We run winter service and yard haulage on campuses and hospital sites, and build our own field equipment.
We need an unmanned electric tracked utility robot with a snow plow, which carries and tows when there is no snow.

1. Ten a year. Middle price: it must be repairable from parts that can be remade singly.
2. Clear a path of at least 1.2 m in one pass with the plow straight. Turn the plow at least 20° to either side, and raise it over 120 mm kerbs at any angle, all by remote control.
3. Hitting a hidden kerb may cost one cheap part, replaced on site.
4. Pass 1.5 m gates with the plow straight. With the plow and its carrier off, fit a trailer bay of 1.55 x 1.35 m.
5. Weigh at most 350 kg with the plow. Mean ground pressure at most 15 kPa with full load, since we cross lawns.
6. Carry 150 kg in an open load space of at least 1.0 x 0.5 m, with its floor low enough for loading by hand.
7. Tow a 2 t trailer on level, hard ground. Our trailers hang on a 25 mm pin whose axis must stand at least 60 mm clear of the face that it is mounted on.
8. Travel at 25 km/h, with 22 kW of drive power for short peaks. Stand on a 20° ramp with full load and the power off.
9. Work 3 h on a battery. Two people must be able to swap the battery within 10 minutes, once the load is off. Our chargers are for 72 V systems (84 V full, 35 A).
10. Work at -20 °C in wet snow and grit, with 100 mm of ground clearance under full load.
11. It is driven from a distance, so it must see its way ahead. A bystander on either side must be able to stop it by hand.

## Design

**What the machine must withstand**

1. I budget 270 kg. Adding up the pieces gives about 310 kg, an estimate still to be weighed, so I calculate with 310 + 150 = 460 kg, or 4.5 kN. Each of eight wheel stations carries 0.56 kN standing.
2. At a grip of 0.8 the tracks can push 3.6 kN. This load may act at the hitch, in the middle of the blade or at either end.

**Where load, battery and motors go**

3. The load lies in a well between the tracks. A deck across the tracks would stand above their upper run, over 520 mm high; the well's floor is at 460 mm. The well measures 1,128 x 554 mm.
4. The battery stands below the deck, in the middle of a folded aluminium tub. Power gear is behind it and the inverters in front. Computer, radio, controller, cameras and lidars sit in two closed pods above the tracks, away from melt water and track dirt.
5. Motors across the rear of the tub would be the simplest drive. But the drive axle is at 390 mm and the deck's underside at 457 mm, which leaves 67 mm for a motor of 85 mm radius. So each motor lies inside its track loop, and a chain takes its power back to the drive wheel.

**Tracks and suspension**

6. Ground contact is 756 mm long. A 180 mm belt would press with 4,500 / (2 x 756 x 180) = 16.5 kPa, which is too much. A 240 mm belt gives 12.4 kPa, or 13.2 kPa after its windows are taken off.
7. Four trailing arms a side carry two nylon wheels each, on hollow rubber springs. The wheels rise 36 mm and drop 10 mm.
8. Each arm swings on a 32 mm pin of S355. If one wheel catches two thirds of the grip sideways, the force acts 255 mm below the pin and 122 mm behind it, so 283 mm away: 2.4 kN x 283 mm / 3,217 mm³ = 211 MPa.
9. A gas spring pushes each idler forward, so the belt stays taut as the arms move. At peak pull the spring bottoms after 3 mm of recoil; that the belt then stays on its teeth is to be tested.

**Drive: needed against available**

10. The motors give 4 kW each, and 11 kW at peak. A 3:1 gear head and 13:26 sprockets make 6:1. The drive wheel gets 70 N m rated and 200 N m peak.
11. At the belt's 103.4 mm radius that is 677 N rated and 1,934 N peak a side, so 1.35 and 3.87 kN together. The peak exceeds the grip, so a larger motor would only spin the tracks.
12. The trailer needs about 2% of its weight and the robot about 10% of its own: 390 + 450 = 840 N, below the rated pull.
13. At the motor's limit of 4,000 rpm the robot runs 26 km/h.
14. The 30 mm drive shaft overhangs its outer bearing by 56 mm. With about 3.9 kN from both belt runs it bends with 82 MPa. With 38 MPa of shear from the peak torque that makes 105 MPa, and C45 yields at about 305 MPa. The outer 6206 bearing carries 3.9 x 116 / 60 = 7.5 kN of its static 11.2 kN. Fatigue at the shaft's sharp shoulder beside it is still to be worked out.
15. Each motor has a 16 N m spring-applied brake: 16 x 6 / 0.1034 = 928 N a side, 1,857 N together. The 20° ramp needs 1,540 N.

**Plow: lift, swivel and strike**

16. The blade is 1,320 mm wide, with a 3 mm S355 skin and a rubber edge that can be lowered as it wears. Toward the kingpin the lower web deepens to 103 mm and is boxed, because a push on one end bends the blade most there.
17. With the edge on the ground, the push acts 362 mm below the arm's pivot: 1.30 kN m. A gearmotor on the pivot would have to hold that at standstill with a brake. A Tr20x4 screw locks itself. On its 140 mm lever it carries 9.3 kN in tension, under 50 MPa in its core.
18. Lifting the blade with 20 kg of snow takes less than 300 N m. The 12 N m servo gearmotor gives 6.6 kN at the nut (35% efficiency), so 830 N m on the shortest lever of 127 mm. Hydraulics would add a pump, a tank and hoses for one slow movement.
19. The kingpin leans back 3° with the arm level. It stands upright when the edge touches the ground, so the edge lies flat at every angle.
20. One 24 V actuator turns the blade ±25° and holds 16 kN. A push near a corner at full angle puts 3.6 x 611 / 203 = 10.8 kN in it.
21. The pin at its rod is the cheap part that gives way. Two 3.7 mm necks at 40 HRC have 21.5 mm² in shear; they yield at about 13.6 kN and part at about 16 kN. Steel stops then catch the blade at 26.5°.

**Energy, cables and stopping**

22. Four 18 V, 70 Ah modules give 5.0 kWh at 72 V. Their case is sealed, with a gasketed lid and a membrane vent, because melt water drips on it through the deck. A heating mat under the modules is for frost.
23. Main current passes a 350 A fuse, an isolator and a contactor. One corrugated conduit a side takes phase, brake and encoder leads to the motor. Looms leave the pods through ducts and grommets.
24. A red button on each pod opens two channels, which drop the contactor and close the brakes.

**Making ten a year**

No piece repays a mould or a casting pattern at this number.
- Tub, pods, lids, deck: 5052 sheet, laser-cut; tub and pods are also folded. Holes for bolts and nuts are cut with the outline.
- Track frames: steel tube and plate, welded. The stubs' tails reach into the tub's side, and the first and last of them locate the frame.
- Mast, arm, blade: laser-cut steel, folded and welded. Pivots are reamed in line after welding.
- Road wheels, idlers, rollers, drive rims: turned from cast nylon; pockets or holes save weight in all but the rims. The toothed drive wheels are milled from nylon plate.
- Arms and sliders: milled from 6061.
- Gaskets: cut from foam or rubber sheet.
- Bought: belts, gearmotors, inverters, chains, bearings, rubber and gas springs, lead screw and servo, actuator, battery modules, sensors, connectors.

**Assembly and service**

1. Weld and coat the tub; bond in the doublers under its heavily loaded bolts.
2. Build each track frame with slider and drive shaft, and bolt it on.
3. Add arms, motors, chains, idlers and rollers, then work the belt on with its tension screw backed off.
4. Fit the power gear and inverters, then the pods, equipped on the bench.
5. Bolt on the mast with ten screws. Lower in the battery and close the deck.
6. Hang arm, lift drive and blade.

To swap the battery: four deck screws, one plug, two battery screws, two handles.

**Check against the brief**

- Repairable at middle price: no piece needs its own tooling; not costed yet, so the price stays open until it is worked out.
- Path 1.2 m: met, 1,320 mm straight.
- Turn 20°: met, 25° each way. Remote control: lift and swivel are both electric and run from the controller by radio; to be tested.
- Kerb 120 mm: met while the robot stands level. The lowest corner then rises to 148 mm at full angle, the middle to about 300 mm. With all springs fully compressed the corner is at only 112 mm, and when the nose dips and the rear wheels hang, at 148 - 36 - 730 x 46 / 756 = 68 mm, so kerbs must be taken slowly. The arm must swing up 10° further, which adds 373 x sin 10° + 342 x (1 - cos 10°) = 70 mm and leaves about 134 mm even in that dip; the room between the screw's lower end and the blade's lower web is to be checked.
- Strike: not met yet, and to be tested. The pin parts at about the load that the actuator holds, so there is little margin. It guards only against blows that turn the blade; one near the middle goes into arm, lift screw and mast. The blade's foot must become a sprung edge, taller than 120 mm, that folds back over a kerb, its load to be worked out; the beam, now 86 mm above the ground, and the box behind it must make way. The actuator must hold clearly more than the pin.
- Gate 1.5 m: met, 1,320 mm.
- Trailer bay: met, 1,395 mm from the hitch to the front of the tracks, and 1,219 mm over the screw heads.
- Mass 350 kg: about 310 kg estimated, 40 kg over my own budget; to be weighed with the changes in this list, which must stay within the 40 kg that are left.
- Ground pressure: met, 13.2 kPa, and 14.4 kPa if the robot reaches its full 350 kg; 15 kPa is allowed.
- Load 150 kg: met if it is spread. It then gives about 25 MPa in the four deck ribs, and about 65 MPa in the sheet between their last rivets and the bearers. All of it on the middle of one rib would take both to their yield point or past it, so a small heavy load needs a board under it. As the battery lies right below, the deck must bear this without one: wider ribs and a thicker sheet, stiff enough to stay off the battery's handles 3 mm below the ribs; to be worked out, at some cost in mass. Load space: met, 1,128 x 554 mm, with its floor at about knee height, 460 mm.
- Trailer: met on rated pull, 840 N of 1,350 N. The 26 mm hole for the pin stands 70 mm off the wall, where 60 mm is asked.
- 25 km/h: met on motor speed, 26 km/h, and on power: 450 N x 6.9 m/s = 3.1 kW of the rated 8 kW. 22 kW: missed by about 2.4 kW. The motors give 2 x 11 kW, but each inverter takes in 160 A, which is 11.5 kW at 72 V and leaves little for losses. If they take 15%, only 19.6 kW is left. The battery may sag to about 65 V at such a peak, so the inverters must take in 11,000 / (0.85 x 65) = 199 A each. With some 10 A for converters and heating mat, the main line, from the modules and their 350 A manager to the contactor, must bear about 410 A for these seconds; to be tested.
- 20° ramp: met where the tracks find a grip of tan 20° = 0.36; the brakes hold to 24°.
- 3 h: to be tested; it allows 1.7 kW on average. Swap time: to be tested. Charger: met, 72 V pack of 20 cells, 84 V when full; its inlet and fuse take 50 A, the charger gives 35 A.
- -20 °C and wet snow: to be tested.
- Ground clearance: met, 119 mm under the mast's foot with all springs fully compressed, and about 108 mm when the nose dips and the rear wheels hang.
- Sight ahead and stop buttons: a camera and a lidar in each pod, a button on each side; to be tested. But sight is not met yet, as the fully raised blade hides the way ahead: its upper edge is then at about 690 mm straight and up to 800 mm turned, the cameras at 645 mm and the lidars at 640 mm. A camera and a lidar must go on a post that looks over it, also at the arm's new upper end, its height to be worked out. The model below has none of the changes in this list yet, and all of them must be in it before it is released.

Trade-offs I accept: at 25° the blade's leading end leaves 29 mm of one track on uncleared snow. The mast blocks the front gate and hatch while it is fitted. The last road wheel presses the belt's rear run aside as it rises.

design.py (build123d, millimetres) builds the pieces and their assembly, and ends with product, the parts list, where each made piece names the folder of its shop programs. Its other words: bodies: what moves as one, the first standing still; joins: how the copies of a body hold; joints: a tree, each at 0 in the pose drawn; stops: copies that meet at the end of a range; loops: pins that close a linkage; couples: gears, screws, belts and cables; rolls: how it runs on the floor; springs: their two ends; cables: drawn only; order: each copy with the way it comes from, and how far; show: about six seconds of the product at work; along: threaded on before the wire is fixed; bends: pressed aside as the other moves; carries: the load of its use; yearly: how many are made in a year; spec: the ratings, loads, sizes and flows of such a product; drives: what moves each axis; tools: tool points with their payload. Part 1 of 6:

FILE: design.py
"""Tracked electric utility robot with a lifting and swivelling snow blade. x forward, y left, z up."""
import math
from functools import cache

from build123d import *


# Sheet gauges and their inside bend radii
T2, T3, T5, T6, T8, T10, T12 = 1.9, 3.04, 4.76, 6.35, 7.94, 9.53, 12.7
BEND_R = {T2: 2.5, T3: 4, T5: 6, T6: 11}
CLEAR = {4: 4.5, 5: 5.5, 6: 6.6, 8: 9, 10: 11}  # clearance holes, ISO 273
CLINCH = {4: (5.4, 7.9, 2), 5: (6.4, 8.7, 2), 6: (8.7, 11, 4), 8: (10.5, 12.7, 5.5), 10: (14, 17.3, 7.5)}  # hole, body, height
PITCH = {4: 0.7, 5: 0.8, 6: 1, 8: 1.25, 10: 1.5, 12: 1.75}  # coarse threads, ISO 261
TAP_DRILL = {4: 3.3, 5: 4.2, 6: 5, 8: 6.8, 10: 8.5, 12: 10.2}
BEARINGS = {"6004": (20, 42, 12, 27), "6204": (20, 47, 14, 28.6), "6205": (25, 52, 15, 33.6), "6206": (30, 62, 16, 40), "7202": (15, 35, 11, 22)}  # bore, outside, width, inner ring
SEAT_FIT, BUSH_FIT = 0.005, 0.025  # tighter on the radius: a bearing's seat (N7 and k5), and a bush in its H7 bore
KEY_W, KEY_H, KEY_DEEP, KEY_RISE = 8, 7, 4, 3.3  # DIN 6885
RIVET_HOLE, STANDOFF_D, STANDOFF_H, BLIND_DEPTH = 4.1, 7.1, 10, 8.5

# Tub
TUB_X, TUB_Y, BELLY_Z, CHIN = 605, 320, 185, 115
WALL_Y, FLOOR_Z, CHIN_Z = TUB_Y - T3, BELLY_Z + T3, BELLY_Z + CHIN
TUBE, TUBE_WALL, TUBE_R, RIB = 40, 2, 3, 20
POST_X, POST_Y, WELL_Y = TUB_X - TUBE / 2, WALL_Y - TUBE / 2, WALL_Y - TUBE
LONGERON_Z, LONGERON_H, SILL_H, POST_TOP, PLUG_H = 395, 60, 30, 682, 3
SILL_Z = LONGERON_Z + LONGERON_H / 2
BULKHEAD_X, BULKHEAD_TOP, BULKHEAD_LIP = 290, 412, 34
POWER_WAY, SIGNAL_WAY = (262, 235), (250, 320)  # y and z of the cable holes in the bulkheads
CONDUIT_X, CONDUIT_Z, CONDUIT_HOLE, CONDUIT_D = 325, 341, 42, 34.5  # a corrugated conduit with a 29 mm bore

# Deck and ledges
DECK_Z, DECK_X, DECK_Y, STEP_Z = 460, 564, 234, 495
LEDGE_SCREWS, LEDGE_PITCH, LEDGE_SCREW_Y = 10, 115, 248
BEARER_Y, BEARER_W = 237, 50
SLOT_W, SLOT_PITCH, SLOT_COUNT = 8, 24, 16
SLOT_ROWS = ((-456, 108), (-244, 162), (0, 162), (244, 162), (456, 108))  # middle and length
HAND_HOLE, HAND_HOLE_Y = (SLOT_ROWS[2][1], SLOT_PITCH + SLOT_W), 6 * SLOT_PITCH  # two pairs of the middle row's slots are joined into grips
DECK_RIBS, DECK_RIB_L, DECK_RIVETS = (-364, -122, 122, 364), 410, (-170, 0, 170)
DECK_SCREW = (545, 222)

# Gates and hatch
GATE_Y, GATE_Z, GATE_TOP, GATE_DEPTH = 275, SILL_Z + SILL_H + 0.3, 685, 20
PANE_Y, PANE_Z, PANE_NOTCH = (32, 250), (490, 652), (208, 618)
MESH_T, MESH_PITCH, MESH_STRAND = 1, (20, 11), 1.3
MESH_BORDER, MESH_RIVETS = 12, [(y, z) for y in (PANE_Y[0] - 7, PANE_Y[1] + 7) for z in (PANE_Z[0] - 7, 560)]
GATE_HINGE_Y, GATE_LATCH = 145, (243, 650)
HINGE_L, HINGE_W, HINGE_HOLE, HINGE_PIN_Z = 50, 22, (15, 15), 3.5
HATCH_Z, HATCH_HINGE_Y, TOGGLE_Y, TOGGLE_Z, CATCH_Z = 260, 186, 203, 403, 438
CHIN_EAR, CHIN_BOLT_Y, CHIN_BOLT_Z = (264, 296), 288, (254, 280)  # the hatch is notched round a bolted plate in each corner
SILL_RIVET_Y, POST_RIVET_Z, PLATE_RIVET_Z = (88, 257), (508, 531), 373
PORT_Y, PORT_Z, PORT, SOCKET_PITCH, SOCKET_X = 140, 353, (108, 52), 44, 596
TOW_Z, TOW_W, TOW_X, TOW_BOLTS = (195, 296), 130, 707, (48, 15)  # the pin stands 70 off the wall, for a DIN 74054 eye or a ball
TOW_DOUBLER_W, MOUNT_DOUBLER_L = 44, 54  # inside the floor, under the nuts of the tow bracket's upper bolts and of the mount's tail
ISOLATOR_Y, ISOLATOR_Z, INLET_Y, INLET_D = 100, 340, 190, 32  # beside the hitch pin; the charge inlet

# Pods
POD_X, POD_Y, POD_TOP, POD_Z, SKIRT_Z = 680, 600, 700, 575, 545
ROOF_X, ROOF_Y, SEAM_Y, NOSE_ANGLE = 571, 558, 582, 35
SEAM_X = ROOF_X + (POD_TOP - POD_Z) * math.tan(math.radians(NOSE_ANGLE))
POD_BOLTS, POD_BOLT_Z = (-540, -440, -60, 60, 440, 540), 528
LID_Y, GASKET_T, FOAM_T, LID_R = (348, 546), 4, 6, 10  # the foam is squeezed to the gasket's thickness
FRONT_LID, MIDDLE_LID, REAR_LID = (420, 550), (-50, 412), (-540, -58)
LID_Z, LID_RIM, LID_EDGE = POD_TOP + GASKET_T, 24, 12
SEAL_RIM = 8  # under the middle lid the foam is only a narrow band, which a hand and two cams can squeeze
LID_HINGES, LID_HINGE_Y, LID_LATCHES, LID_LATCH_Y = (-15, 365), 347, (5, 357), 492
LATCH_HOLE, GATE_LATCH_HOLE = 38.3, 28.3
ANTENNA, ANTENNA_H, STOP, PUCK = (-487, 390), 268, (-483, 482), (-128, 402)
WINDOW_T, WINDOW_SCREW_V, WINDOW_SCREW_IN = 4, (15, 130), 12
WINDOW_RUBBER_T, WINDOW_GASKET_T = 2, 1.6  # as cut and as squeezed
SENSOR_WALL_X, CAMERA, LIDAR, WALL_RIVET_X, WALL_RIVET_Z = 482, (394, 645), (489, 640), 405, (596, 633, 671)
SEAM_RIVET_X, ROOF_RIVET_PITCH, ROOF_RIVET_Y = -73, 96, LID_Y[1] + 3.5  # the frame behind these rivets is left out
ROOF_RIVETS = [(x, ROOF_RIVET_Y) for x in (520, *range(462, -500, -ROOF_RIVET_PITCH))] + [(FRONT_LID[1] + 6, y) for y in (352, 440, 528)]
DUCTS, DUCT_W, DUCT_Y, DUCT_Z = (-285, 195), 190, 284, (628, 662, 682)
LOOM_X, LOOM_Y, LOOM_Z, LOOM_HOLE = 240, 298, 615, 18
STRIP_L, STRIP_Z = 800, 615
UNIT_X, UNIT_Y, UNIT_HOLES = 200, 450, (150, 100)  # where the electronics stand
PLATE_Y, PLATE_X, PLATE_Z, PLATE_SCREWS = 604, (190, 135), (500, 408), (-165, -55, 55, 165)

# Running gear
TRACK_Y, TRACK_W, BELT_T, LUG_H, PITCHES, TRACK_WINDOW = 476, 240, 6, 12, 64, 26
WHEEL_D, WHEEL_W, WHEEL_GAP, WHEEL_RECESS = 200, 50, 100, 8
WHEEL_RIBS, WHEEL_RIB, WHEEL_RIM, WHEEL_WEB = 6, 5, 10, 6  # on the side that faces the tub
WHEEL_Z = WHEEL_D / 2 + BELT_T + LUG_H
STATIONS = tuple(350 - 252 * k for k in range(4))
TRAIL, PIVOT_Z, ARM_W, ARM_BOSS, ARM_EYE = 122, 255, 56, 24, 31
ARM_RANGE, BUMP_H = (-5, 15), 24.2  # the stop pin ends the droop, the bump stop the rise
STOP_PIN, STOP_PIN_D, STOP_PIN_L, STOP_SLEEVE = (-30, -38), 16, 36, (28, 16)  # from the pivot; its polyurethane sleeve, outside and length
PAD_Z, SPRING_D, SPRING_H, SPRING_BACK = 200, 56, 70, 120
RAIL_X, RAIL_H, RAIL_W, RAIL_WALL = (-440, 497), 120, 40, 2.5
RAIL_BOLT_X, RAIL_BOLT_RISE = 262, 43  # one pair of bolts stands beside the front bulkhead
RAIL_DOUBLERS, RAIL_DOUBLER_PITCH, DOUBLER_EDGE = (410, -222), 40, 15  # the others pull on doublers inside the tub, two below and one above on each
RAIL_DOUBLER_HOLES = ((-RAIL_DOUBLER_PITCH / 2, -RAIL_BOLT_RISE), (RAIL_DOUBLER_PITCH / 2, -RAIL_BOLT_RISE), (0, RAIL_BOLT_RISE))
SIDE_BOLTS = [(RAIL_BOLT_X, PIVOT_Z - RAIL_BOLT_RISE), (RAIL_BOLT_X, PIVOT_Z + RAIL_BOLT_RISE)]
DOUBLER_BOLTS = [(x + dx, PIVOT_Z + dz) for x in RAIL_DOUBLERS for dx, dz in RAIL_DOUBLER_HOLES]
RAIL_WINDOW_PLAY, BRACKET_SHORT = 1, 1  # each spring bracket passes through the rail and is welded to both its walls, flush on the inner one
RAIL_Y, RAIL_TOP = TUB_Y + RAIL_W, PIVOT_Z + RAIL_H / 2
BRACKET_W, BRACKET_H, BRACKET_Y = 60, 40, 522
BUSH_FLANGE, BUSH_L, ARM_PLAY = 1.5, 21.5, 0.2
STUB_D, STUB_PIN, STUB_COLLAR, STUB_ROOT = 36, 32, (42, 4), 1.5
ARM_BUSH, PIVOT_WASHER = (36, 26, 42, 2), (40, 3)  # the bush: outside, length, flange and its thickness
STUB_BORE, END_THREAD = (25, 117), (10, 21)  # diameter and depth
STUB_TAIL, STUB_FIT, DRAIN_D = WALL_Y + 0.5, 0.06, 8  # the tails reach into the tub's side as pilots
STUB_SHOULDER, STUB_END = (TRACK_Y + u * (ARM_W / 2 + ARM_BUSH[3] + ARM_PLAY) for u in (-1, 1))
AXLE_COLLAR, AXLE_BORE, HUB_W = 18, 75, WHEEL_W - 2 * WHEEL_RECESS
AXLE_BEARING, WHEEL_SEAT = AXLE_COLLAR / 2 + BEARINGS["6204"][2], WHEEL_GAP / 2 + WHEEL_RECESS
BRACKET_Z, BRACKET_MITRE, BRACKET_WAY, CLIP_W, WINDOW_L = PAD_Z + SPRING_H + BRACKET_H / 2, 30, 18, 24, 28
GUIDE_LUG, GUIDE_LUG_TIP, GUIDE_LUG_Y = (24, 20, 18), (10, 14), 37  # tapered, with 3 mm to the wheels and to the drive rims
IDLER_X, IDLER_Z, IDLER_GAP = 570, 390, 110
IDLER_TRAVEL, IDLER_RECOIL = (-30, 32), 3  # back to fit the track, forward to take up 52 mm of slack; in work its spring bottoms after the recoil
IDLER_HUB_D, IDLER_HUB_L, IDLER_SEAT = 62, 205, IDLER_GAP / 2 + WHEEL_RECESS
GUIDE_X, GUIDE_H, SLIDER_PLAY, AXLE_GROOVE, IDLER_COLLAR = (380, 628), 60, 0.1, 13.5, 32
SLIDER_X, SLIDER_FORK, SLIDE_STRIP = (-158, 28), (-25, 29), (178, 7.5, 1)  # from the axle: its ends, and the root and gap of its fork
SLIDE_SHIM = 0.8  # picked from 0.2 to 1.4 to suit the welded guide, whose bore may be 1.1 under or over; the strips stand clear of its seam
SLIDER_H, SLIDER_W = (size - 2 * (RAIL_WALL + SLIDER_PLAY + SLIDE_STRIP[2] + SLIDE_SHIM) for size in (GUIDE_H, RAIL_W))
# The gas spring gives 1760 N as drawn and 1500 N at the front stop, so 1080 to 920 N in the belt. The rated pull (677 N), a spin turn (810 N) and the brake (928 N) leave the run behind
# the drive wheel taut in reverse too; the peak pull (1934 N) bottoms it and lifts the front arm by 3 degrees, which is 16 mm of slack where 33 would lift the bars off the teeth
GAS_D, GAS_L, GAS_ROD, GAS_OUT, GAS_THREAD, TENSION_L = 28, 95, 14, 8, 14, 120  # the tube, the rod and how far it stands out, and the thread in which the tension screw is locked
GAS_X = IDLER_X + SLIDER_FORK[0] - GAS_OUT - GAS_L
GUIDE_Y = TUB_Y + T5 + RAIL_W / 2
RISER_BOLTS = ((455, 342), (545, 342), (455, 445), (545, 445))
ROLLER_X, ROLLER_Z, ROLLER_D, ROLLER_L, ROLLER_WAIST = 115, 452, 100, 214, (46, 104)
ROLLER_HOLES = (16, 71, 8)  # through each drum: diameter, pitch circle and count; they save weight

# Track drive
DRIVE_X, DRIVE_Z, DRIVE_R, DRIVE_W, DRIVE_TEETH, BAR_H = -560, 390, 100.4, 22, 13, 16
RIM_WEB, RIM_Z = 6, (2, 13)  # a rim on each side of the teeth carries the belt
DRIVE_PLATE_Y, CHAIN_Y = 356, 334
CHAIN_PITCH, CHAIN_ROLLER, CHAIN_LINKS, PINION_N, SPROCKET_N, CHAIN_C = 15.875, 10.16, 52, 13, 26, 255.86  # chain size 520
MOTOR_DROP, MOTOR_BOLTS, MOTOR_TRAVEL, GEAR_RATIO = 8, (156, 108), (-3, 8), 3
MOTOR_X, MOTOR_H = DRIVE_X + math.sqrt(CHAIN_C ** 2 - MOTOR_DROP ** 2), DRIVE_Z - MOTOR_DROP
JACK_X, JACK_Y, JACK_L, JACK_LUG = -416, 375, 70, 30
SKID_L, SKID_W, SKID_T, SKID_SCREW_X, SKID_SEAT = 120, 30, 10, 30, 1.5
HOUSING_PCD, HUB_PCD, DRIVE_POSTS = 100, 96, (-470, -400, -200)
BEARING_Y, HOUSING_Y, HOUSING_D, FLANGE_T = (352, 412), (347, 440), 78, 10
SHAFT_Y, HUB_Y, HUB_D, KEY_Y = (323, 492.5), (445, 493), 50, ((341.5, 28), (469, 32))  # keyways: middle and length
HUB_FACE, HUB_FLANGE_T = TRACK_Y - DRIVE_W / 2 - RIM_WEB, 8
SPROCKET_T, PINION_HOLE, PINION_HUB = 5.8, 94, 24
LINK_WAY, LINK_WAYS = (36, 16), ((DRIVE_X - 66, DRIVE_Z), (RAIL_X[0], RAIL_TOP + 23))  # the chain is joined and oiled through the first; its slack is seen and felt through the second
SLIPPER_X, SLIPPER_T, SLIPPER_W, SLIPPER_SCREWS, SLIPPER_SEAT = (-448, -330), (3, 13), 20, (-362, -342), 5  # it lies 10 mm, 4 % of the span, under the taut chain
GUARD_R, GUARD_Y, GUARD_X = 89, TUB_Y + 0.5, (-447, -175)  # its lower and its upper run end there
GUARD_SIDE, GUARD_WALL_W = GUARD_R * math.tan(math.pi / 8), DRIVE_PLATE_Y - T10 - GUARD_Y
GUARD_SCREWS = ((-458, DRIVE_Z - 54), (-458, DRIVE_Z + 54), (-195, DRIVE_Z + 76))

# Battery and power gear
CASE_X, CASE_Y, CASE_LIP, CASE_Z = 280, 180, 20, FLOOR_Z + RIB
FRAME_X, FRAME_Y, FRAME_TOP = CASE_X - 4 + CASE_LIP, CASE_Y - 2 + CASE_LIP, BULKHEAD_TOP + T6
CASE_FOAM_T, CASE_GASKET_T, CASE_SCREWS, CASE_SCREW_IN = 3, 2, (7, 5), 7  # the foam as cut and as squeezed; screws along and across
CASE_LID_Z, CASE_VENT_Z, HORN_H, CASE_PIN_Y, CASE_PIN_HOLE = FRAME_TOP + CASE_GASKET_T, 388, 26, 20, 6.5
BATTERY_EAR, MODULE = 310, (265, 170, 150)
HANDLE_X, HANDLE_PITCH, HANDLE_T, HANDLE_ROOM, MODULE_PAD = 170, (26, 90), 2.5, (110, 65), (100, 28, 78)  # the pads as cut
TRAY_X, TRAY_Y, TRAY_Z = (-480, -310), 270, FLOOR_Z + 25
TRAY_UNITS = {"Charge fuse": (-395, 235, 76), "Main fuse": (-395, 195, 110), "Auxiliary fuse": (-395, 155, 76), "Contactor": (-395, 105, 68), "Precharge resistor": (-395, 52, 90), "Lift fuse": (-395, 16, 76),
              "Busbar": (-395, -24, 150), "Converter 24 V": (-395, -95, 140), "Converter 12 V": (-395, -195, 140)}  # x, y and screw pitch
BUSBAR, BUSBAR_STUDS, BUSBAR_PITCH, STUD_H = (132, 30, 20), 6, 22, 16
INVERTER_Y, INVERTER_Z, INVERTER_HOLES, FAN_HOLES, DRIVER_HOLES = 132, 312, (140, 160), 105, 140
DRIVER, DRIVER_PLUGS = (84, 120, 54), {"motor": (0, PORT_Z - INVERTER_Z), "left": (22, 0), "right": (-22, 0), "supply": (0, -40)}  # its sockets face the hatch

# Mast, lift and blade
MAST_Y, MAST_BACK, MAST_FLANGE, MAST_FLANGE_Z = 63.5, 647, 116, (400, 735)
MOUNT_Y, MOUNT_TOP, MOUNT_BOLTS = 312, 240, ((250, 205), (290, 205), (250, 230), (290, 230))
MOUNT_BACK, MOUNT_TAIL, KEEL_Z = 282, 100, 155  # the mast's foot reaches under the front bulkhead
HOOD_PIVOT, ARM_PIVOT, NUT_PIVOT = (685, 759), (706, 490), (947, 415)
LIFT_RANGE, CHEEK_Y, CARRIER_Y, CARRIER_X, CARRIER_TOP, CARRIER_RIB_Z = (-10, 30), 60, 51.74, 31, 40, 12
PIVOT_GAP, PIVOT_PIN, PIVOT_RING, PIVOT_BUSH = MAST_Y - CHEEK_Y, 16, 44, (22, 25, 10)  # the bush's bore, outside and length
SLEEVE_FLANGE, SLEEVE_L = (36, 3), 16.6  # each pivot's screw clamps a flanged sleeve to the outer cheek
MAST_REAR, MAST_BOX_Z = MAST_BACK + 19, 447  # two webs make a box of the mast up to there
SCREW_LEAN = math.degrees(math.atan2(NUT_PIVOT[0] - HOOD_PIVOT[0], HOOD_PIVOT[1] - NUT_PIVOT[1]))
SCREW_SPAN, SCREW_TIP, SCREW_LEAD, NUT_PCD = math.dist(HOOD_PIVOT, NUT_PIVOT), 536, 4, 46
HOOD_X, HOOD_SEAM, HOOD_Z = (-48, 45), 24, (-25, 138)
HOOD_SHIM, SHIM_SIZE = 0.46, (52, 20)  # the blocks are narrower than hood and cover by two of these; thinner or thicker ones are picked to suit the coated hood
BLOCK_Z, SEAT_Z, HOOD_SCREW_Z, HOOD_SCREW_Y, HOOD_SCREW_X = (19, 55), 114, (40, 126), 15, (-28, 4)
LIFT_MOTOR_HOLES, BLOCK_THREAD, COUPLING_KEYS = 60, 11, ((7.5, 4, 70), (12, 6, 97))  # DIN 6885: the keys' top radius, width and middle
KINGPIN_X, KINGPIN_Z, ARM_FLOOR_Z = 1060, (203, 340), 332
RAKE, RAKE_Z = 3, 210  # the kingpin leans back so far that it stands upright when the edge is on the ground
SWIVEL, SWIVEL_LIMIT, SWIVEL_STOP = -10, 25, 26.5
BLADE_W, BLADE_AHEAD, BLADE_Z = 1320, 74, (66, 400)
LIP_ANGLE, LIP_W, LIP_KNEE = 62, (78, 28), 340
WEAR_T, WEAR_Z, CLAMP_Z, BLADE_BOLTS, BLADE_BOLT_PITCH, BLADE_BOLT_Z = 12, (18, 130), (64, 140, 154), 11, 120, 89
BEAM_Z, BEAM_DEEP, END_RIB_Y, END_RIB_Z = 146, 42, 640, (335, 372)
WEB_BACK, WEB_DEEP, WEB_TAPER = 46, -32, (50, 480)  # under the arm the lower web deepens toward the middle, where a box closes it to the beam
BOX_IN, BOX_END = 4, 340
WEB_Z = (KINGPIN_Z[0] - BUSH_FLANGE - 0.4 - T5, KINGPIN_Z[1] + BUSH_FLANGE + ARM_PLAY)
ACTUATOR_Z, ACTUATOR_FOOT, ACTUATOR_EYE, ACTUATOR_SHUT = 288, (850, 105), (35, 440), 312
TAB_Y, PIN_GROOVE = (ACTUATOR_EYE[1] - 22, ACTUATOR_EYE[1] + 50), 8
SHEAR_NECK, NECK_W, NECK_Z = 3.7, 1.2, T5 / 2 + 0.125  # at 40 HRC the pin at the rod's eye yields at 13.6 kN and parts at 16; the most that the tracks push puts 10.9 kN on it
BLADE_RIBS = (T5 / 2 - TAB_Y[0], TAB_Y[0] - T5 / 2, TAB_Y[1] + T5 / 2)

SIDES = (1, -1)
X, Y, Z = Vector(1, 0, 0), Vector(0, 1, 0), Vector(0, 0, 1)
UP, DOWN = (Align.CENTER, Align.CENTER, Align.MIN), (Align.CENTER, Align.CENTER, Align.MAX)


# ---------------------------------------------------------------- places
def place(origin, z=Z, x=None):
    """A place whose own z points along z."""
    z = Vector(z).normalized()
    return Location(Plane(origin, x or (Y if abs(z.X) > 0.5 else X), z))


def outward(side, x, y, z, clock=None):
    """Its own y points up, or its own x at that angle from forward toward up."""
    return place((x, side * y, z), Y * side, X * -side) * Rot(0, 0, 0 if clock is None else 90 + side * (90 - clock))


def lengthwise(side, y, z, x=0):
    """For a tube that runs forward; its own x points outward."""
    return place((x, side * y, z), X, Y * side)


def inward(side, x, y, z):
    return place((x, side * y, z), Y * -side)


def upright(side, y, t, x=0, z=0):
    """For a flat piece that is drawn in side view and lies from y to y + t."""
    return place((x, side * y + t * (side > 0), z), -Y)


def turned(side):
    return Rot(0, 0, 90 - 90 * side)


def behind(spot, depth):
    """The far face of a stack, for a nut."""
    return spot * Pos(0, 0, -depth) * Rot(180, 0, 0)


def proud(spots, height):
    return [spot * Pos(0, 0, height) for spot in spots]


def chin(y, z, end=1):
    """On the tub's sloping front (end = 1) or rear face; its own y points uphill."""
    return place((end * (TUB_X - CHIN_Z + z), y, z), (end, 0, -1), Y * end)


def front(y, z, x=TUB_X):
    return place((x, y, z), X)


def nose(side, y, down):
    """On a pod's sloping nose, so far down from the roof."""
    a = math.radians(NOSE_ANGLE)
    return place((ROOF_X + down * math.sin(a), side * y, POD_TOP - down * math.cos(a)), (math.cos(a), 0, math.sin(a)), Y)


def nose_edge(down):
    return ROOF_Y + (SEAM_Y - ROOF_Y) * down * math.cos(math.radians(NOSE_ANGLE)) / (POD_TOP - POD_Z)


def slope(side, x, z, top, bottom):
    """On a sloping flank that runs from top to bottom, each (y, z)."""
    y = top[0] + (bottom[0] - top[0]) * (top[1] - z) / (top[1] - bottom[1])
    return place((x, side * y, z), (0, side * (top[1] - bottom[1]), bottom[0] - top[0]))


def grid(pitch_x, pitch_y, z=0):
    return [Pos(i * pitch_x / 2, j * pitch_y / 2, z) for i in SIDES for j in SIDES]


def ring(pcd, count, z=0, start=0):
    return [Rot(0, 0, start + 360 * k / count) * Pos(pcd / 2, 0, z) for k in range(count)]


FLANK, SKIRT = ((ROOF_Y, POD_TOP), (SEAM_Y, POD_Z)), ((SEAM_Y + 1.5, POD_Z), (POD_Y, SKIRT_Z))
SILL = place((POST_X, 0, SILL_Z + SILL_H / 2), -Y)
HOOD = Location((HOOD_PIVOT[0], 0, HOOD_PIVOT[1]), (0, -SCREW_LEAN, 0))
CARRIER = HOOD * Pos(0, 0, -SCREW_SPAN)
RAKED = Location((KINGPIN_X, 0, RAKE_Z), (0, -RAKE, 0)) * Pos(-KINGPIN_X, 0, -RAKE_Z)
BLADE = RAKED * Location((KINGPIN_X, 0, 0), (0, 0, SWIVEL))
FACE = BLADE * Pos(BLADE_AHEAD, 0)
ROD_EYE, FOOT_EYE = (BLADE * Pos(*ACTUATOR_EYE, ACTUATOR_Z)).position, (RAKED * Pos(*ACTUATOR_FOOT, ACTUATOR_Z)).position
ROD_WAY, KINGPIN_WAY = (ROD_EYE - FOOT_EYE).normalized(), Plane(RAKED).z_dir
ACTUATOR = place(FOOT_EYE, ROD_WAY, ROD_WAY.cross(KINGPIN_WAY))

LEDGE_SCREW_XS = [(k - (LEDGE_SCREWS - 1) / 2) * LEDGE_PITCH for k in range(LEDGE_SCREWS)]
HINGE_HOLES = {way: [Pos(u * HINGE_HOLE[0], way * HINGE_HOLE[1]) for u in SIDES] for way in SIDES}
GATE_HINGES = [front(s * GATE_HINGE_Y, GATE_Z - 0.15) for s in SIDES]
HATCH_HINGES = [chin(s * HATCH_HINGE_Y, HATCH_Z) for s in SIDES]
TOGGLE_RIVETS = [front(s * TOGGLE_Y + u * 16, TOGGLE_Z) for s in SIDES for u in SIDES]
CATCH_RIVETS = [front(s * TOGGLE_Y + u * 16, CATCH_Z) for s in SIDES for u in SIDES]
SOCKET_RIVETS = [place((POST_X - 6, PORT_Y + u * 40, SILL_Z), -Z) for u in SIDES]
FRAME_RIVETS = [front(s * y, CATCH_Z) for s in SIDES for y in SILL_RIVET_Y]
POST_RIVETS = [front(0, z - SILL_Z, TUBE / 2) for z in POST_RIVET_Z]
PLATE_RIVET = front(PORT_Y, PLATE_RIVET_Z, SOCKET_X)
SOCKETS = [front(PORT_Y + u * SOCKET_PITCH / 2, PORT_Z, SOCKET_X) for u in (-1, 1)]
ISOLATOR = place((-TUB_X, ISOLATOR_Y, ISOLATOR_Z), -X)
INLET = place((-TUB_X, INLET_Y, ISOLATOR_Z), -X)
MOUNT_CHIN_HOLES = [chin(s * y, z) for s in SIDES for y, z in MOUNT_BOLTS]
MOUNT_TAIL_HOLES = [place((MOUNT_BACK + 30, s * (MOUNT_TAIL - 15), BELLY_Z), -Z) for s in SIDES]
MOUNT_HOLES = MOUNT_CHIN_HOLES + MOUNT_TAIL_HOLES
CHIN_HOLES = [chin(s * CHIN_BOLT_Y, z) for s in SIDES for z in CHIN_BOLT_Z]
TOW_HOLES = [chin(s * TOW_BOLTS[0], z, -1) for s in SIDES for z in (TOW_Z[0] + TOW_BOLTS[1], TOW_Z[1] - TOW_BOLTS[1])]
TOW_LOWER_HOLES, TOW_UPPER_HOLES = TOW_HOLES[::2], TOW_HOLES[1::2]
BLADE_HOLES = [front((k - (BLADE_BOLTS - 1) / 2) * BLADE_BOLT_PITCH, BLADE_BOLT_Z, 0) for k in range(BLADE_BOLTS)]
HOOD_FRONT_SCREWS = [front(s * HOOD_SCREW_Y, z, HOOD_X[1]) for z in HOOD_SCREW_Z for s in SIDES]
HOOD_SIDE_SCREWS = [outward(s, x, CHEEK_Y, z) for z in HOOD_SCREW_Z for s in SIDES for x in HOOD_SCREW_X]
INVERTERS = [front(s * INVERTER_Y, INVERTER_Z, BULKHEAD_X + T3) for s in SIDES]
LIFT_DRIVER = front(0, INVERTER_Z, BULKHEAD_X + T3)
BULKHEAD_SCREWS = [at * hole for at in INVERTERS for hole in grid(*INVERTER_HOLES)] + [LIFT_DRIVER * Pos(0, u * DRIVER_HOLES / 2) for u in SIDES]
TRAY_SCREWS = [Pos(x + u * pitch / 2, y, TRAY_Z) for x, y, pitch in TRAY_UNITS.values() for u in SIDES]
CASE_SCREW_SPOTS = [Pos((FRAME_X - CASE_SCREW_IN) * (2 * i / (CASE_SCREWS[0] - 1) - 1), (FRAME_Y - CASE_SCREW_IN) * (2 * j / (CASE_SCREWS[1] - 1) - 1), FRAME_TOP)
                    for i in range(CASE_SCREWS[0]) for j in range(CASE_SCREWS[1]) if i % (CASE_SCREWS[0] - 1) == 0 or j % (CASE_SCREWS[1] - 1) == 0]
CASE_VENT, CASE_PIN = outward(1, 0, CASE_Y, CASE_VENT_Z), Pos(BATTERY_EAR, CASE_PIN_Y, BULKHEAD_TOP)
HANDLES = [turned(s) * Pos(HANDLE_X, 0, CASE_LID_Z + T3) for s in SIDES]
HANDLE_HOLES = [at * hole for at in HANDLES for hole in grid(*HANDLE_PITCH)]
CAMERA_SCREWS, LIDAR_SCREWS, SENSOR_FOOT = [Pos(u * 28, u * 28) for u in SIDES], [Pos(u * 44, -14) for u in SIDES], 3  # reached through the window's opening
BATTERY_PLUG = Pos(-230, 110, CASE_LID_Z + T3)
BATTERY_PLUG_HOLES = [Pos(0, u * 38) for u in SIDES]
UNIT_POSTS = [Pos(u * UNIT_X, UNIT_Y, POD_Z - T2) * hole for u in SIDES for hole in grid(*UNIT_HOLES)]


def lid_screws(span, count):
    xs = [span[0] + LID_EDGE + k * (span[1] - span[0] - 2 * LID_EDGE) / (count - 1) for k in range(count)]
    return [(x, y) for x in xs for y in (LID_Y[0] + LID_EDGE, LID_Y[1] - LID_EDGE)]


LID_SCREWS = lid_screws(FRONT_LID, 2) + lid_screws(REAR_LID, 3)


def window_screws():
    """(y, distance down the nose) of the eight screws."""
    top, bottom = WINDOW_SCREW_V
    rows = [(TUB_Y + WINDOW_SCREW_IN, nose_edge(v) - WINDOW_SCREW_IN - 2, v) for v in (top, (top + bottom) / 2, bottom)]
    return [(y, v) for a, b, v in rows for y in ((a, b) if top < v < bottom else (a, (a + b) / 2, b))]


def duct_rivets(x=0):
    return [(x + u * 53, DUCT_Z[2] - 8) for u in (-1, 0, 1)] + [(x + u * (DUCT_W / 2 + 10), z) for u in SIDES for z in (592, 618)]


def wall_rivets(side):
    return [slope(side, WALL_RIVET_X, z, *FLANK) for z in WALL_RIVET_Z]


def shell_rivets(side):
    return [Pos(x, side * y, POD_TOP) for x, y in ROOF_RIVETS] + [slope(side, SEAM_RIVET_X, z, *FLANK) for z in WALL_RIVET_Z]


def lid_hinge(side, x):
    """Its own y points to the lid."""
    return place((x, side * LID_HINGE_Y, POD_TOP), Z, X * side)


# ---------------------------------------------------------------- sketch and sheet helpers
def outline(*corners, on=Plane.XY):
    """A flat face through corners (x, y) or (x, y, radius)."""
    face = Face(Wire.make_polygon([(c[0], c[1], 0) for c in corners]))
    for c in corners:
        if len(c) > 2:
            face = face.fillet_2d(c[2], [min(face.vertices(), key=lambda v: math.dist((v.X, v.Y), c[:2]))])
    return on.location * (face if face.normal_at().Z > 0 else -face)


def rounded(xs, ys, r, on=Plane.XY):
    return outline((xs[0], ys[0], r), (xs[1], ys[0], r), (xs[1], ys[1], r), (xs[0], ys[1], r), on=on)


def mirrored(*half):
    """Corners that are symmetric about the sketch's y axis."""
    return [*half, *[(-c[0], *c[1:]) for c in reversed(half)]]


def profile(*corners):
    """Half a turned section through corners (radius, z) or (radius, z, chamfer)."""
    points = []
    for k, c in enumerate(corners):
        here = Vector(c[0], 0, c[1])
        near = [Vector(n[0], 0, n[1]) for n in (corners[k - 1], corners[(k + 1) % len(corners)])]
        points += [here + (n - here).normalized() * c[2] for n in near] if len(c) > 2 else [here]
    return Face(Wire.make_polygon(points))


def tapped(spots, d, depth):
    """Blind threaded holes in the piece that is being built."""
    with Locations(*spots):
        Hole(d / 2, depth)
        Hole(TAP_DRILL[d] / 2, depth + 3 * PITCH[d])


def ends(z0, z1):
    return [place((0, 0, z0), -Z), place((0, 0, z1))]


def tube_section(w, h, wall, z=0):
    """Rectangular hollow section about the z axis."""
    on = Plane.XY.offset(z)
    r = 2 * wall if wall > TUBE_WALL else TUBE_R
    outer = rounded((-w / 2, w / 2), (-h / 2, h / 2), r, on)
    return Face(outer.outer_wire(), [rounded((wall - w / 2, w / 2 - wall), (wall - h / 2, h / 2 - wall), r - wall, on).outer_wire()])


def folded(t, *panels, stands_at=None, gap=0.2):
    """A folded sheet. Panels are the sharp corners (x, y, z) or (x, y, z, radius) of one of its faces, the first anticlockwise as seen from that side.
    Each is bent from the first earlier panel with which it shares an edge; other shared edges are corners with a gap."""
    r, key = BEND_R[t], lambda c: tuple(round(v, 8) for v in c[:3])
    rings, bends, trims, solids = [list(panels[0])], [], {}, []
    sides = lambda ring: [(key(a), key(b)) for a, b in zip(ring, ring[1:] + ring[:1])]
    for k, panel in enumerate(panels[1:], 1):
        parent, ring, (a, b) = next((j, ring, e) for j in range(k) for ring in (list(panel), list(panel)[::-1]) for e in sides(rings[j]) if e[::-1] in sides(ring))
        rings.append(ring)
        bends.append((parent, k, a, b))
    normals = [sum((Vector(a).cross(Vector(b)) for a, b in sides(ring)), Vector()).normalized() for ring in rings]
    for j, ring in enumerate(rings):
        for a, b in sides(ring):
            for k in (k for k, other in enumerate(rings) if (b, a) in sides(other)):
                half = math.tan(math.radians(normals[j].get_angle(normals[k]) / 2))
                convex = normals[j].cross(normals[k]).dot(Vector(b) - Vector(a)) > 0
                bent = any({j, k} == {p, q} for p, q, *_ in bends)
                trims[a, b] = (r + t * convex) * half if bent else t * half + gap / 2
            if a[2] == b[2] == stands_at:
                trims[a, b] = t * math.tan(math.asin(abs(normals[j].Z)))
    corners = {}
    for ring, n in zip(rings, normals):
        edges, points = sides(ring), []
        for before, after, corner in zip(edges[-1:] + edges[:-1], edges, ring):
            u, v = (n.cross(Vector(e[1]) - Vector(e[0])).normalized() for e in (before, after))
            p, q, c = trims.get(before, 0), trims.get(after, 0), u.dot(v)
            points.append(Vector(corner[:3]) + (u * (p - c * q) + v * (q - c * p)) / (1 - c * c))
        corners.update({e: (points[i], points[(i + 1) % len(points)]) for i, e in enumerate(edges)})
        plane = Plane(points[0], z_dir=n)
        flat = [(*tuple(plane.to_local_coords(p))[:2], *corner[3:]) for p, corner in zip(points, ring)]
        solids.append(Solid.extrude(outline(*flat, on=plane), n * -t))
    for j, k, a, b in bends:
        n, along, start = normals[j], (Vector(b) - Vector(a)).normalized(), corners[a, b][0]
        spans = [sorted((p - start).dot(along) for p in corners[e]) for e in ((a, b), (b, a))]
        p, q = (start + along * d for d in (max(s[0] for s in spans), min(s[1] for s in spans)))
        axis = n.cross(normals[k]).normalized()
        centre = p - n * (r + t) if axis.dot(along) > 0 else p + n * r
        solids.append(Solid.revolve(Face(Wire.make_polygon([p, q, q - n * t, p - n * t])), n.get_angle(normals[k]), Axis(centre, axis)))
    return solids[0].fuse(*solids[1:], tol=1e-5).clean()


def across(section, half):
    """Panels of a section [(x, z), ...] that runs from y = -half to half."""
    return [[(a[0], -half, a[1]), (b[0], -half, b[1]), (b[0], half, b[1]), (a[0], half, a[1])] for a, b in zip(section, section[1:])]


def along(section, x0, x1):
    """Panels of a section [(y, z), ...] that runs from x0 to x1."""
    return [[(x0, *a), (x1, *a), (x1, *b), (x0, *b)] for a, b in zip(section, section[1:])]


def handed(panels, side):
    """Panels of the left piece, or their mirror image."""
    return [[(c[0], side * c[1], *c[2:]) for c in panel[::side]] for panel in panels]


# ---------------------------------------------------------------- tub
@cache
def make_tub_side():
    with BuildPart() as side:
        with BuildSketch():
            add(outline(*mirrored((TUB_X - CHIN, BELLY_Z), (TUB_X, CHIN_Z), (TUB_X, POD_Z - 5, 5))))
            ear = GUARD_R - DRIVE_X - TUB_X  # closes the chain guard
            add(outline((-TUB_X, CHIN_Z), (-TUB_X, DRIVE_Z + GUARD_SIDE + ear), (-TUB_X - ear, DRIVE_Z + GUARD_SIDE, 5), (-TUB_X - ear, CHIN_Z + ear, 5)))
            with Locations(*LINK_WAYS):
                SlotOverall(*LINK_WAY, rotation=90, mode=Mode.SUBTRACT)
            with Locations(*SIDE_BOLTS, *RISER_BOLTS):
                Circle(CLINCH[10][0] / 2, mode=Mode.SUBTRACT)
            with Locations(*DOUBLER_BOLTS, *[(x, LONGERON_Z) for x in DRIVE_POSTS], *[(u * ROLLER_X, ROLLER_Z) for u in SIDES]):
                Circle(CLEAR[10] / 2, mode=Mode.SUBTRACT)
            first, *middle, last = [(x + TRAIL, PIVOT_Z) for x in STATIONS]  # the last stub places the track frame and the first one clocks it
            with Locations(last):
                Circle(STUB_PIN / 2, mode=Mode.SUBTRACT)
            with Locations(first):
                SlotOverall(STUB_PIN + 3, STUB_PIN, mode=Mode.SUBTRACT)
            with Locations(*middle):
                Circle(STUB_PIN / 2 + 1.5, mode=Mode.SUBTRACT)
            with Locations(*[(x, POD_BOLT_Z) for x in POD_BOLTS]):
                Circle(CLEAR[8] / 2, mode=Mode.SUBTRACT)
            with Locations((CONDUIT_X, CONDUIT_Z)):
                Circle(CONDUIT_HOLE / 2, mode=Mode.SUBTRACT)
        extrude(amount=T3)
    return side.part


@cache
def make_tub_floor():
    section = [(TUB_X - CHIN_Z + HATCH_Z - 0.7, HATCH_Z - 0.7), (TUB_X - CHIN, BELLY_Z), (CHIN - TUB_X, BELLY_Z), (-TUB_X, CHIN_Z), (-TUB_X, SILL_Z)]
    face = [(TUB_X - CHIN_Z + z, y, z) for y, z in mirrored((WALL_Y, BELLY_Z), (WALL_Y, CHIN_EAR[1]), CHIN_EAR, (CHIN_EAR[0], section[0][1]))]
    with BuildPart() as floor:
        add(folded(T3, face, *across(section[1:], WALL_Y)))
        with Locations(*MOUNT_CHIN_HOLES, *CHIN_HOLES):
            Hole(CLINCH[8][0] / 2, 5)
        with Locations(*MOUNT_TAIL_HOLES):
            Hole(CLEAR[8] / 2, 5)
        with Locations(*TOW_LOWER_HOLES):
            Hole(CLINCH[10][0] / 2, 5)
        with Locations(*TOW_UPPER_HOLES):
            Hole(CLEAR[10] / 2, 5)
        with Locations(*[at * hole for at in HATCH_HINGES for hole in HINGE_HOLES[-1]]):
            Hole(RIVET_HOLE / 2, 5)
        with Locations(ISOLATOR):
            Hole(22.3 / 2, 5)
        with Locations(INLET):
            Hole(INLET_D / 2 + 0.15, 5)
        with Locations(*[Pos(x, s * 295, BELLY_Z) for x in (-380, 0, 360) for s in SIDES]):
            Hole(6, 5)  # drains
    return floor.part


@cache
def make_rail_doubler():  # carries three of a rail's nuts and spreads their pull over the tub's side
    with BuildPart() as plate:
        with BuildSketch():
            add(outline(*RAIL_DOUBLER_HOLES))
            offset(amount=DOUBLER_EDGE)
            with Locations(*RAIL_DOUBLER_HOLES):
                Circle(CLINCH[10][0] / 2, mode=Mode.SUBTRACT)
        extrude(amount=T5)
    return plate.part


@cache
def make_tow_doubler():
    with BuildPart() as plate:
        with BuildSketch():
            RectangleRounded(TOW_W, TOW_DOUBLER_W, 8)
            with GridLocations(2 * TOW_BOLTS[0], 1, 2, 1):
                Circle(CLINCH[10][0] / 2, mode=Mode.SUBTRACT)
        extrude(amount=T6)
    return plate.part


@cache
def make_mount_doubler():
    with BuildPart() as plate:
        with BuildSketch():
            RectangleRounded(2 * DOUBLER_EDGE, MOUNT_DOUBLER_L, 6)
            Circle(CLINCH[8][0] / 2, mode=Mode.SUBTRACT)
        extrude(amount=T5)
    return plate.part


@cache
def make_chin_plate():
    with BuildPart() as plate:
        with BuildSketch():
            pitch = (CHIN_BOLT_Z[1] - CHIN_BOLT_Z[0]) * math.sqrt(2)
            RectangleRounded(2 * (CHIN_BOLT_Y - CHIN_EAR[0]), pitch + 26, 4)
            with GridLocations(1, pitch, 1, 2):
                Circle(CLEAR[8] / 2, mode=Mode.SUBTRACT)
        extrude(amount=T3)
    return plate.part


@cache
def make_longeron():
    with BuildPart() as tube:
        extrude(tube_section(TUBE, LONGERON_H, TUBE_WALL, T3 - TUB_X), 2 * TUB_X - T3 - PLUG_H)
        with Locations(*[front(0, x, TUBE / 2) for x in DRIVE_POSTS]):
            Hole(CLEAR[10] / 2, 4)
        with Locations(*[front(0, x, -TUBE / 2) for x in DRIVE_POSTS]):
            Hole(10, 4)  # way for the screw and its key
    return tube.part


@cache
def make_post():
    with BuildPart() as post:
        extrude(tube_section(TUBE, TUBE, TUBE_WALL), POST_TOP - SILL_Z)
        with Locations(*POST_RIVETS):
            Hole(RIVET_HOLE / 2, 2.5)
    return post.part


def sill(rivets):
    """Its own z runs along the tube, x points out of the tub, y up."""
    own = SILL.inverse()
    with BuildPart() as tube:
        extrude(tube_section(TUBE, SILL_H, TUBE_WALL, -WELL_Y), 2 * WELL_Y)
        with Locations(*[own * at * hole for at in GATE_HINGES for hole in HINGE_HOLES[-1]], *[own * at for at in rivets]):
            Hole(RIVET_HOLE / 2, 2.5)
    return tube.part


@cache
def make_front_sill():
    return sill(CATCH_RIVETS + SOCKET_RIVETS + FRAME_RIVETS)


@cache
def make_rear_sill():
    return sill([])


def bulkhead(screws):
    x, low, shelf, tip = BULKHEAD_X, LONGERON_Z - LONGERON_H / 2, BULKHEAD_TOP - 10, BULKHEAD_TOP + HORN_H
    horn = [(FRAME_Y + 30, shelf), (FRAME_Y + 30, tip, 4), (FRAME_Y + 15, tip, 4), (FRAME_Y + 1, BULKHEAD_TOP + 3), (FRAME_Y + 1, shelf)]  # guides the battery down
    half = [(WALL_Y, FLOOR_Z), (WALL_Y, low), (WELL_Y - 0.5, low), (WELL_Y - 0.5, shelf), *horn, (CASE_Y, shelf), (CASE_Y, BULKHEAD_TOP)]
    web = [(x, *c) for c in mirrored(*half)][::-1]
    with BuildPart() as wall:
        add(folded(T3, web, *across([(x, BULKHEAD_TOP), (x + BULKHEAD_LIP, BULKHEAD_TOP)], CASE_Y)))
        for (y, z), d in ((POWER_WAY, 56), (SIGNAL_WAY, 44)):
            with Locations(*[front(s * y, z, x) for s in SIDES]):
                Hole(d / 2, 5)
        with Locations((BATTERY_EAR, 0, BULKHEAD_TOP)):
            Hole(CLINCH[8][0] / 2, 5)
        if screws:
            with Locations(*screws):
                Hole(CLINCH[5][0] / 2, 5)
            with Locations(CASE_PIN):
                Hole(CASE_PIN_HOLE / 2, 5)
        else:
            with Locations(*[front(u * 140, (FLOOR_Z + BULKHEAD_TOP) / 2, x) for u in (-1, 0, 1)]):
                Hole(55, 5)  # they save weight
    return wall.part


@cache
def make_front_bulkhead():
    return bulkhead(BULKHEAD_SCREWS)


@cache
def make_rear_bulkhead():
    return bulkhead([])


@cache
def make_battery_bearer():
    with BuildPart() as tube:
        extrude(tube_section(RIB, RIB, TUBE_WALL, -CASE_X), 2 * CASE_X)
    return tube.part


@cache
def make_power_tray():
    with BuildPart() as tray:
        add(folded(T3, *along([(-TRAY_Y, FLOOR_Z), (-TRAY_Y, TRAY_Z), (TRAY_Y, TRAY_Z), (TRAY_Y, FLOOR_Z)], *TRAY_X)))
        with Locations(*TRAY_SCREWS):
            Hole(CLINCH[5][0] / 2, 5)
    return tray.part


@cache
def make_tow_bracket():
    low, high = (chin(0, z, -1) * Pos(0, 0, T6) for z in TOW_Z)
    (x0, _, z0), (x1, _, z1) = low.position, high.position
    tongue = [(x1, -TOW_W / 2, z1), (-TOW_X, -30, z1, 25), (-TOW_X, 30, z1, 25), (x1, TOW_W / 2, z1)]
    with BuildPart() as bracket:
        add(folded(T6, *across([(x0, z0), (x1, z1)], TOW_W / 2), tongue))
        with Locations(*TOW_HOLES):
            Hole(CLEAR[10] / 2, 8)
        with Locations((32 - TOW_X, 0, z1)):
            Hole(13, 8)
    return bracket.part


@cache
def make_ledge():
    section = [(DECK_Y + 1, DECK_Z), (WELL_Y, DECK_Z), (WELL_Y, STEP_Z), (WALL_Y - T3, STEP_Z), (WALL_Y - T3, POD_Z - 5)]
    with BuildPart() as ledge:
        add(folded(T3, *along(section, -DECK_X, DECK_X)))
        with Locations(*[(x, LEDGE_SCREW_Y, DECK_Z) for x in LEDGE_SCREW_XS]):
            Hole(CLEAR[6] / 2, 5)
        with Locations(*[outward(1, x, WALL_Y, POD_BOLT_Z) for x in POD_BOLTS]):
            Hole(CLEAR[8] / 2, 5)
        with Locations(*[(u * LOOM_X, LOOM_Y, STEP_Z) for u in SIDES]):
            Hole(LOOM_HOLE / 2, 5)
    return ledge.part


@cache
def make_deck_bearer():
    with BuildPart() as bar:
        with BuildSketch():
            RectangleRounded(2 * DECK_X, BEARER_W, 4)
            with Locations(*[(x, LEDGE_SCREW_Y - BEARER_Y) for x in LEDGE_SCREW_XS], *[(u * DECK_SCREW[0], DECK_SCREW[1] - BEARER_Y) for u in SIDES]):
                Circle(3, mode=Mode.SUBTRACT)
            with Locations((0, 8)), GridLocations(LEDGE_PITCH, 1, LEDGE_SCREWS - 1, 1):
                SlotOverall(LEDGE_PITCH - 32, 18, mode=Mode.SUBTRACT)  # under the ledge; they save weight
        extrude(amount=T6)
    return bar.part

@cache
def make_deck():
    with BuildPart() as deck:
        with BuildSketch():
            RectangleRounded(2 * DECK_X, 2 * DECK_Y, 3)
            for x, length in SLOT_ROWS:
                with Locations((x, 0)), GridLocations(1, SLOT_PITCH, 1, SLOT_COUNT):
                    SlotOverall(length, SLOT_W, mode=Mode.SUBTRACT)
            with GridLocations(1, 2 * HAND_HOLE_Y, 1, 2):
                RectangleRounded(*HAND_HOLE, SLOT_W / 2, mode=Mode.SUBTRACT)
            with Locations(*[(x, y) for x in DECK_RIBS for y in DECK_RIVETS]):
                Circle(RIVET_HOLE / 2, mode=Mode.SUBTRACT)
            with GridLocations(2 * DECK_SCREW[0], 2 * DECK_SCREW[1], 2, 2):
                Circle(CLEAR[6] / 2, mode=Mode.SUBTRACT)
        extrude(amount=T3)
    return deck.part


@cache
def make_deck_rib():
    with BuildPart() as rib:
        extrude(tube_section(RIB, RIB, TUBE_WALL, -DECK_RIB_L / 2), DECK_RIB_L)
        with Locations(*[place((0, RIB / 2, y), Y) for y in DECK_RIVETS]):
            Hole(RIVET_HOLE / 2, 3)
    return rib.part


def pane(side, grow=0):
    """One of a gate's two openings, as seen from outside."""
    (a, b), (low, high), (y, z) = PANE_Y, PANE_Z, PANE_NOTCH
    corners = [(a - grow, low - grow), (b + grow, low - grow), (b + grow, z + grow), (y + grow, z + grow), (y + grow, high + grow), (a - grow, high + grow)]
    return [(side * u, v, 10) for u, v in corners]


@cache
def make_gate():
    face = [(TUB_X, y, z) for y, z in ((-GATE_Y, GATE_Z), (GATE_Y, GATE_Z), (GATE_Y, GATE_TOP), (-GATE_Y, GATE_TOP))]
    rims = [[a, b, (TUB_X - GATE_DEPTH, *b[1:]), (TUB_X - GATE_DEPTH, *a[1:])] for a, b in zip(face, face[1:] + face[:1])]
    with BuildPart() as gate:
        add(folded(T2, face, *rims))
        for s in SIDES:
            extrude(outline(*pane(s), on=Plane.YZ.offset(TUB_X)), 3, both=True, mode=Mode.SUBTRACT)
        with Locations(*[front(s * GATE_LATCH[0], GATE_LATCH[1]) for s in SIDES]):
            Hole(GATE_LATCH_HOLE / 2, 3)
        with Locations(*[at * hole for at in GATE_HINGES for hole in HINGE_HOLES[1]], *[front(s * y, z) for s in SIDES for y, z in MESH_RIVETS]):
            Hole(RIVET_HOLE / 2, 3)
    return gate.part


@cache
def make_hatch():
    top, half, notch = SILL_Z - 1, CHIN_EAR[0] - 2, (WELL_Y - 1, LONGERON_Z - LONGERON_H / 2 - 1)
    face = [(TUB_X, *c) for c in mirrored((half, CHIN_Z), (half, CHIN_Z + 5), (WALL_Y - 1, CHIN_Z + 5, 3), (WALL_Y - 1, notch[1], 3), (*notch, 3), (notch[0], top, 3))]
    with BuildPart() as hatch:
        add(folded(T2, face, *across([(TUB_X, CHIN_Z), (TUB_X - CHIN_Z + HATCH_Z + 0.7, HATCH_Z + 0.7)], half)))
        with BuildSketch(Plane(front(PORT_Y, PORT_Z))):
            SlotOverall(*PORT)
        extrude(amount=-3, mode=Mode.SUBTRACT)
        with Locations(*TOGGLE_RIVETS, *[at * hole for at in HATCH_HINGES for hole in HINGE_HOLES[1]]):
            Hole(RIVET_HOLE / 2, 3)
    return hatch.part


@cache
def make_socket_plate():
    with BuildPart() as plate:
        add(folded(T2, *[[(x, y + PORT_Y, z) for x, y, z in panel] for panel in across([(POST_X - TUBE / 2, SILL_Z), (SOCKET_X, SILL_Z), (SOCKET_X, PORT_Z - 36)], 60)]))
        with Locations(*SOCKETS):
            Hole(21.3 / 2, 3)  # panel socket M21
        with Locations(*SOCKET_RIVETS, PLATE_RIVET):
            Hole(RIVET_HOLE / 2, 3)
    return plate.part


# ---------------------------------------------------------------- pods
def pod_shell(side):
    roof = [(-ROOF_X, TUB_Y, POD_TOP), (ROOF_X, TUB_Y, POD_TOP), (ROOF_X, ROOF_Y, POD_TOP), (-ROOF_X, ROOF_Y, POD_TOP)]
    foot = [(-SEAM_X, TUB_Y, POD_Z), (SEAM_X, TUB_Y, POD_Z), (SEAM_X, SEAM_Y, POD_Z), (-SEAM_X, SEAM_Y, POD_Z)]
    walls = [[roof[k], roof[k - 1], foot[k - 1], foot[k]] for k in range(4)]
    with BuildPart() as shell:
        add(folded(T2, *handed([roof, *walls], side), stands_at=POD_Z))  # the corners are welded shut with the floor; they are drawn open, as folded
        for x0, x1 in (FRONT_LID, MIDDLE_LID, REAR_LID):
            opening = rounded((x0 + LID_RIM, x1 - LID_RIM), (side * (LID_Y[0] + LID_RIM), side * (LID_Y[1] - LID_RIM)), LID_R, Plane.XY.offset(POD_TOP))
            extrude(opening, 3, both=True, mode=Mode.SUBTRACT)
        extrude(window_outline(side, -9, Plane(nose(side, 0, 0))), 3, both=True, mode=Mode.SUBTRACT)
        with Locations(*[(x, side * y, POD_TOP) for x, y in LID_SCREWS]):
            Hole(CLINCH[5][0] / 2, 3)
        with Locations(*[nose(side, y, v) for y, v in window_screws()]):
            Hole(CLINCH[4][0] / 2, 2.2)
        with Locations(*[lid_hinge(side, x) * hole for x in LID_HINGES for hole in HINGE_HOLES[-1]], *[inward(side, x, TUB_Y, z) for d in DUCTS for x, z in duct_rivets(d)],
                       *wall_rivets(side), *shell_rivets(side)):
            Hole(RIVET_HOLE / 2, 3)
        with Locations(*[inward(side, u * LOOM_X, TUB_Y, LOOM_Z) for u in SIDES]):
            Hole(LOOM_HOLE / 2, 3)
        with Locations(slope(side, STRIP_L / 2 - 15, STRIP_Z, *FLANK)):
            Hole(3, 3)  # lead of the status light
    return shell.part


@cache
def make_left_pod_shell():
    return pod_shell(1)


@cache
def make_right_pod_shell():
    return pod_shell(-1)
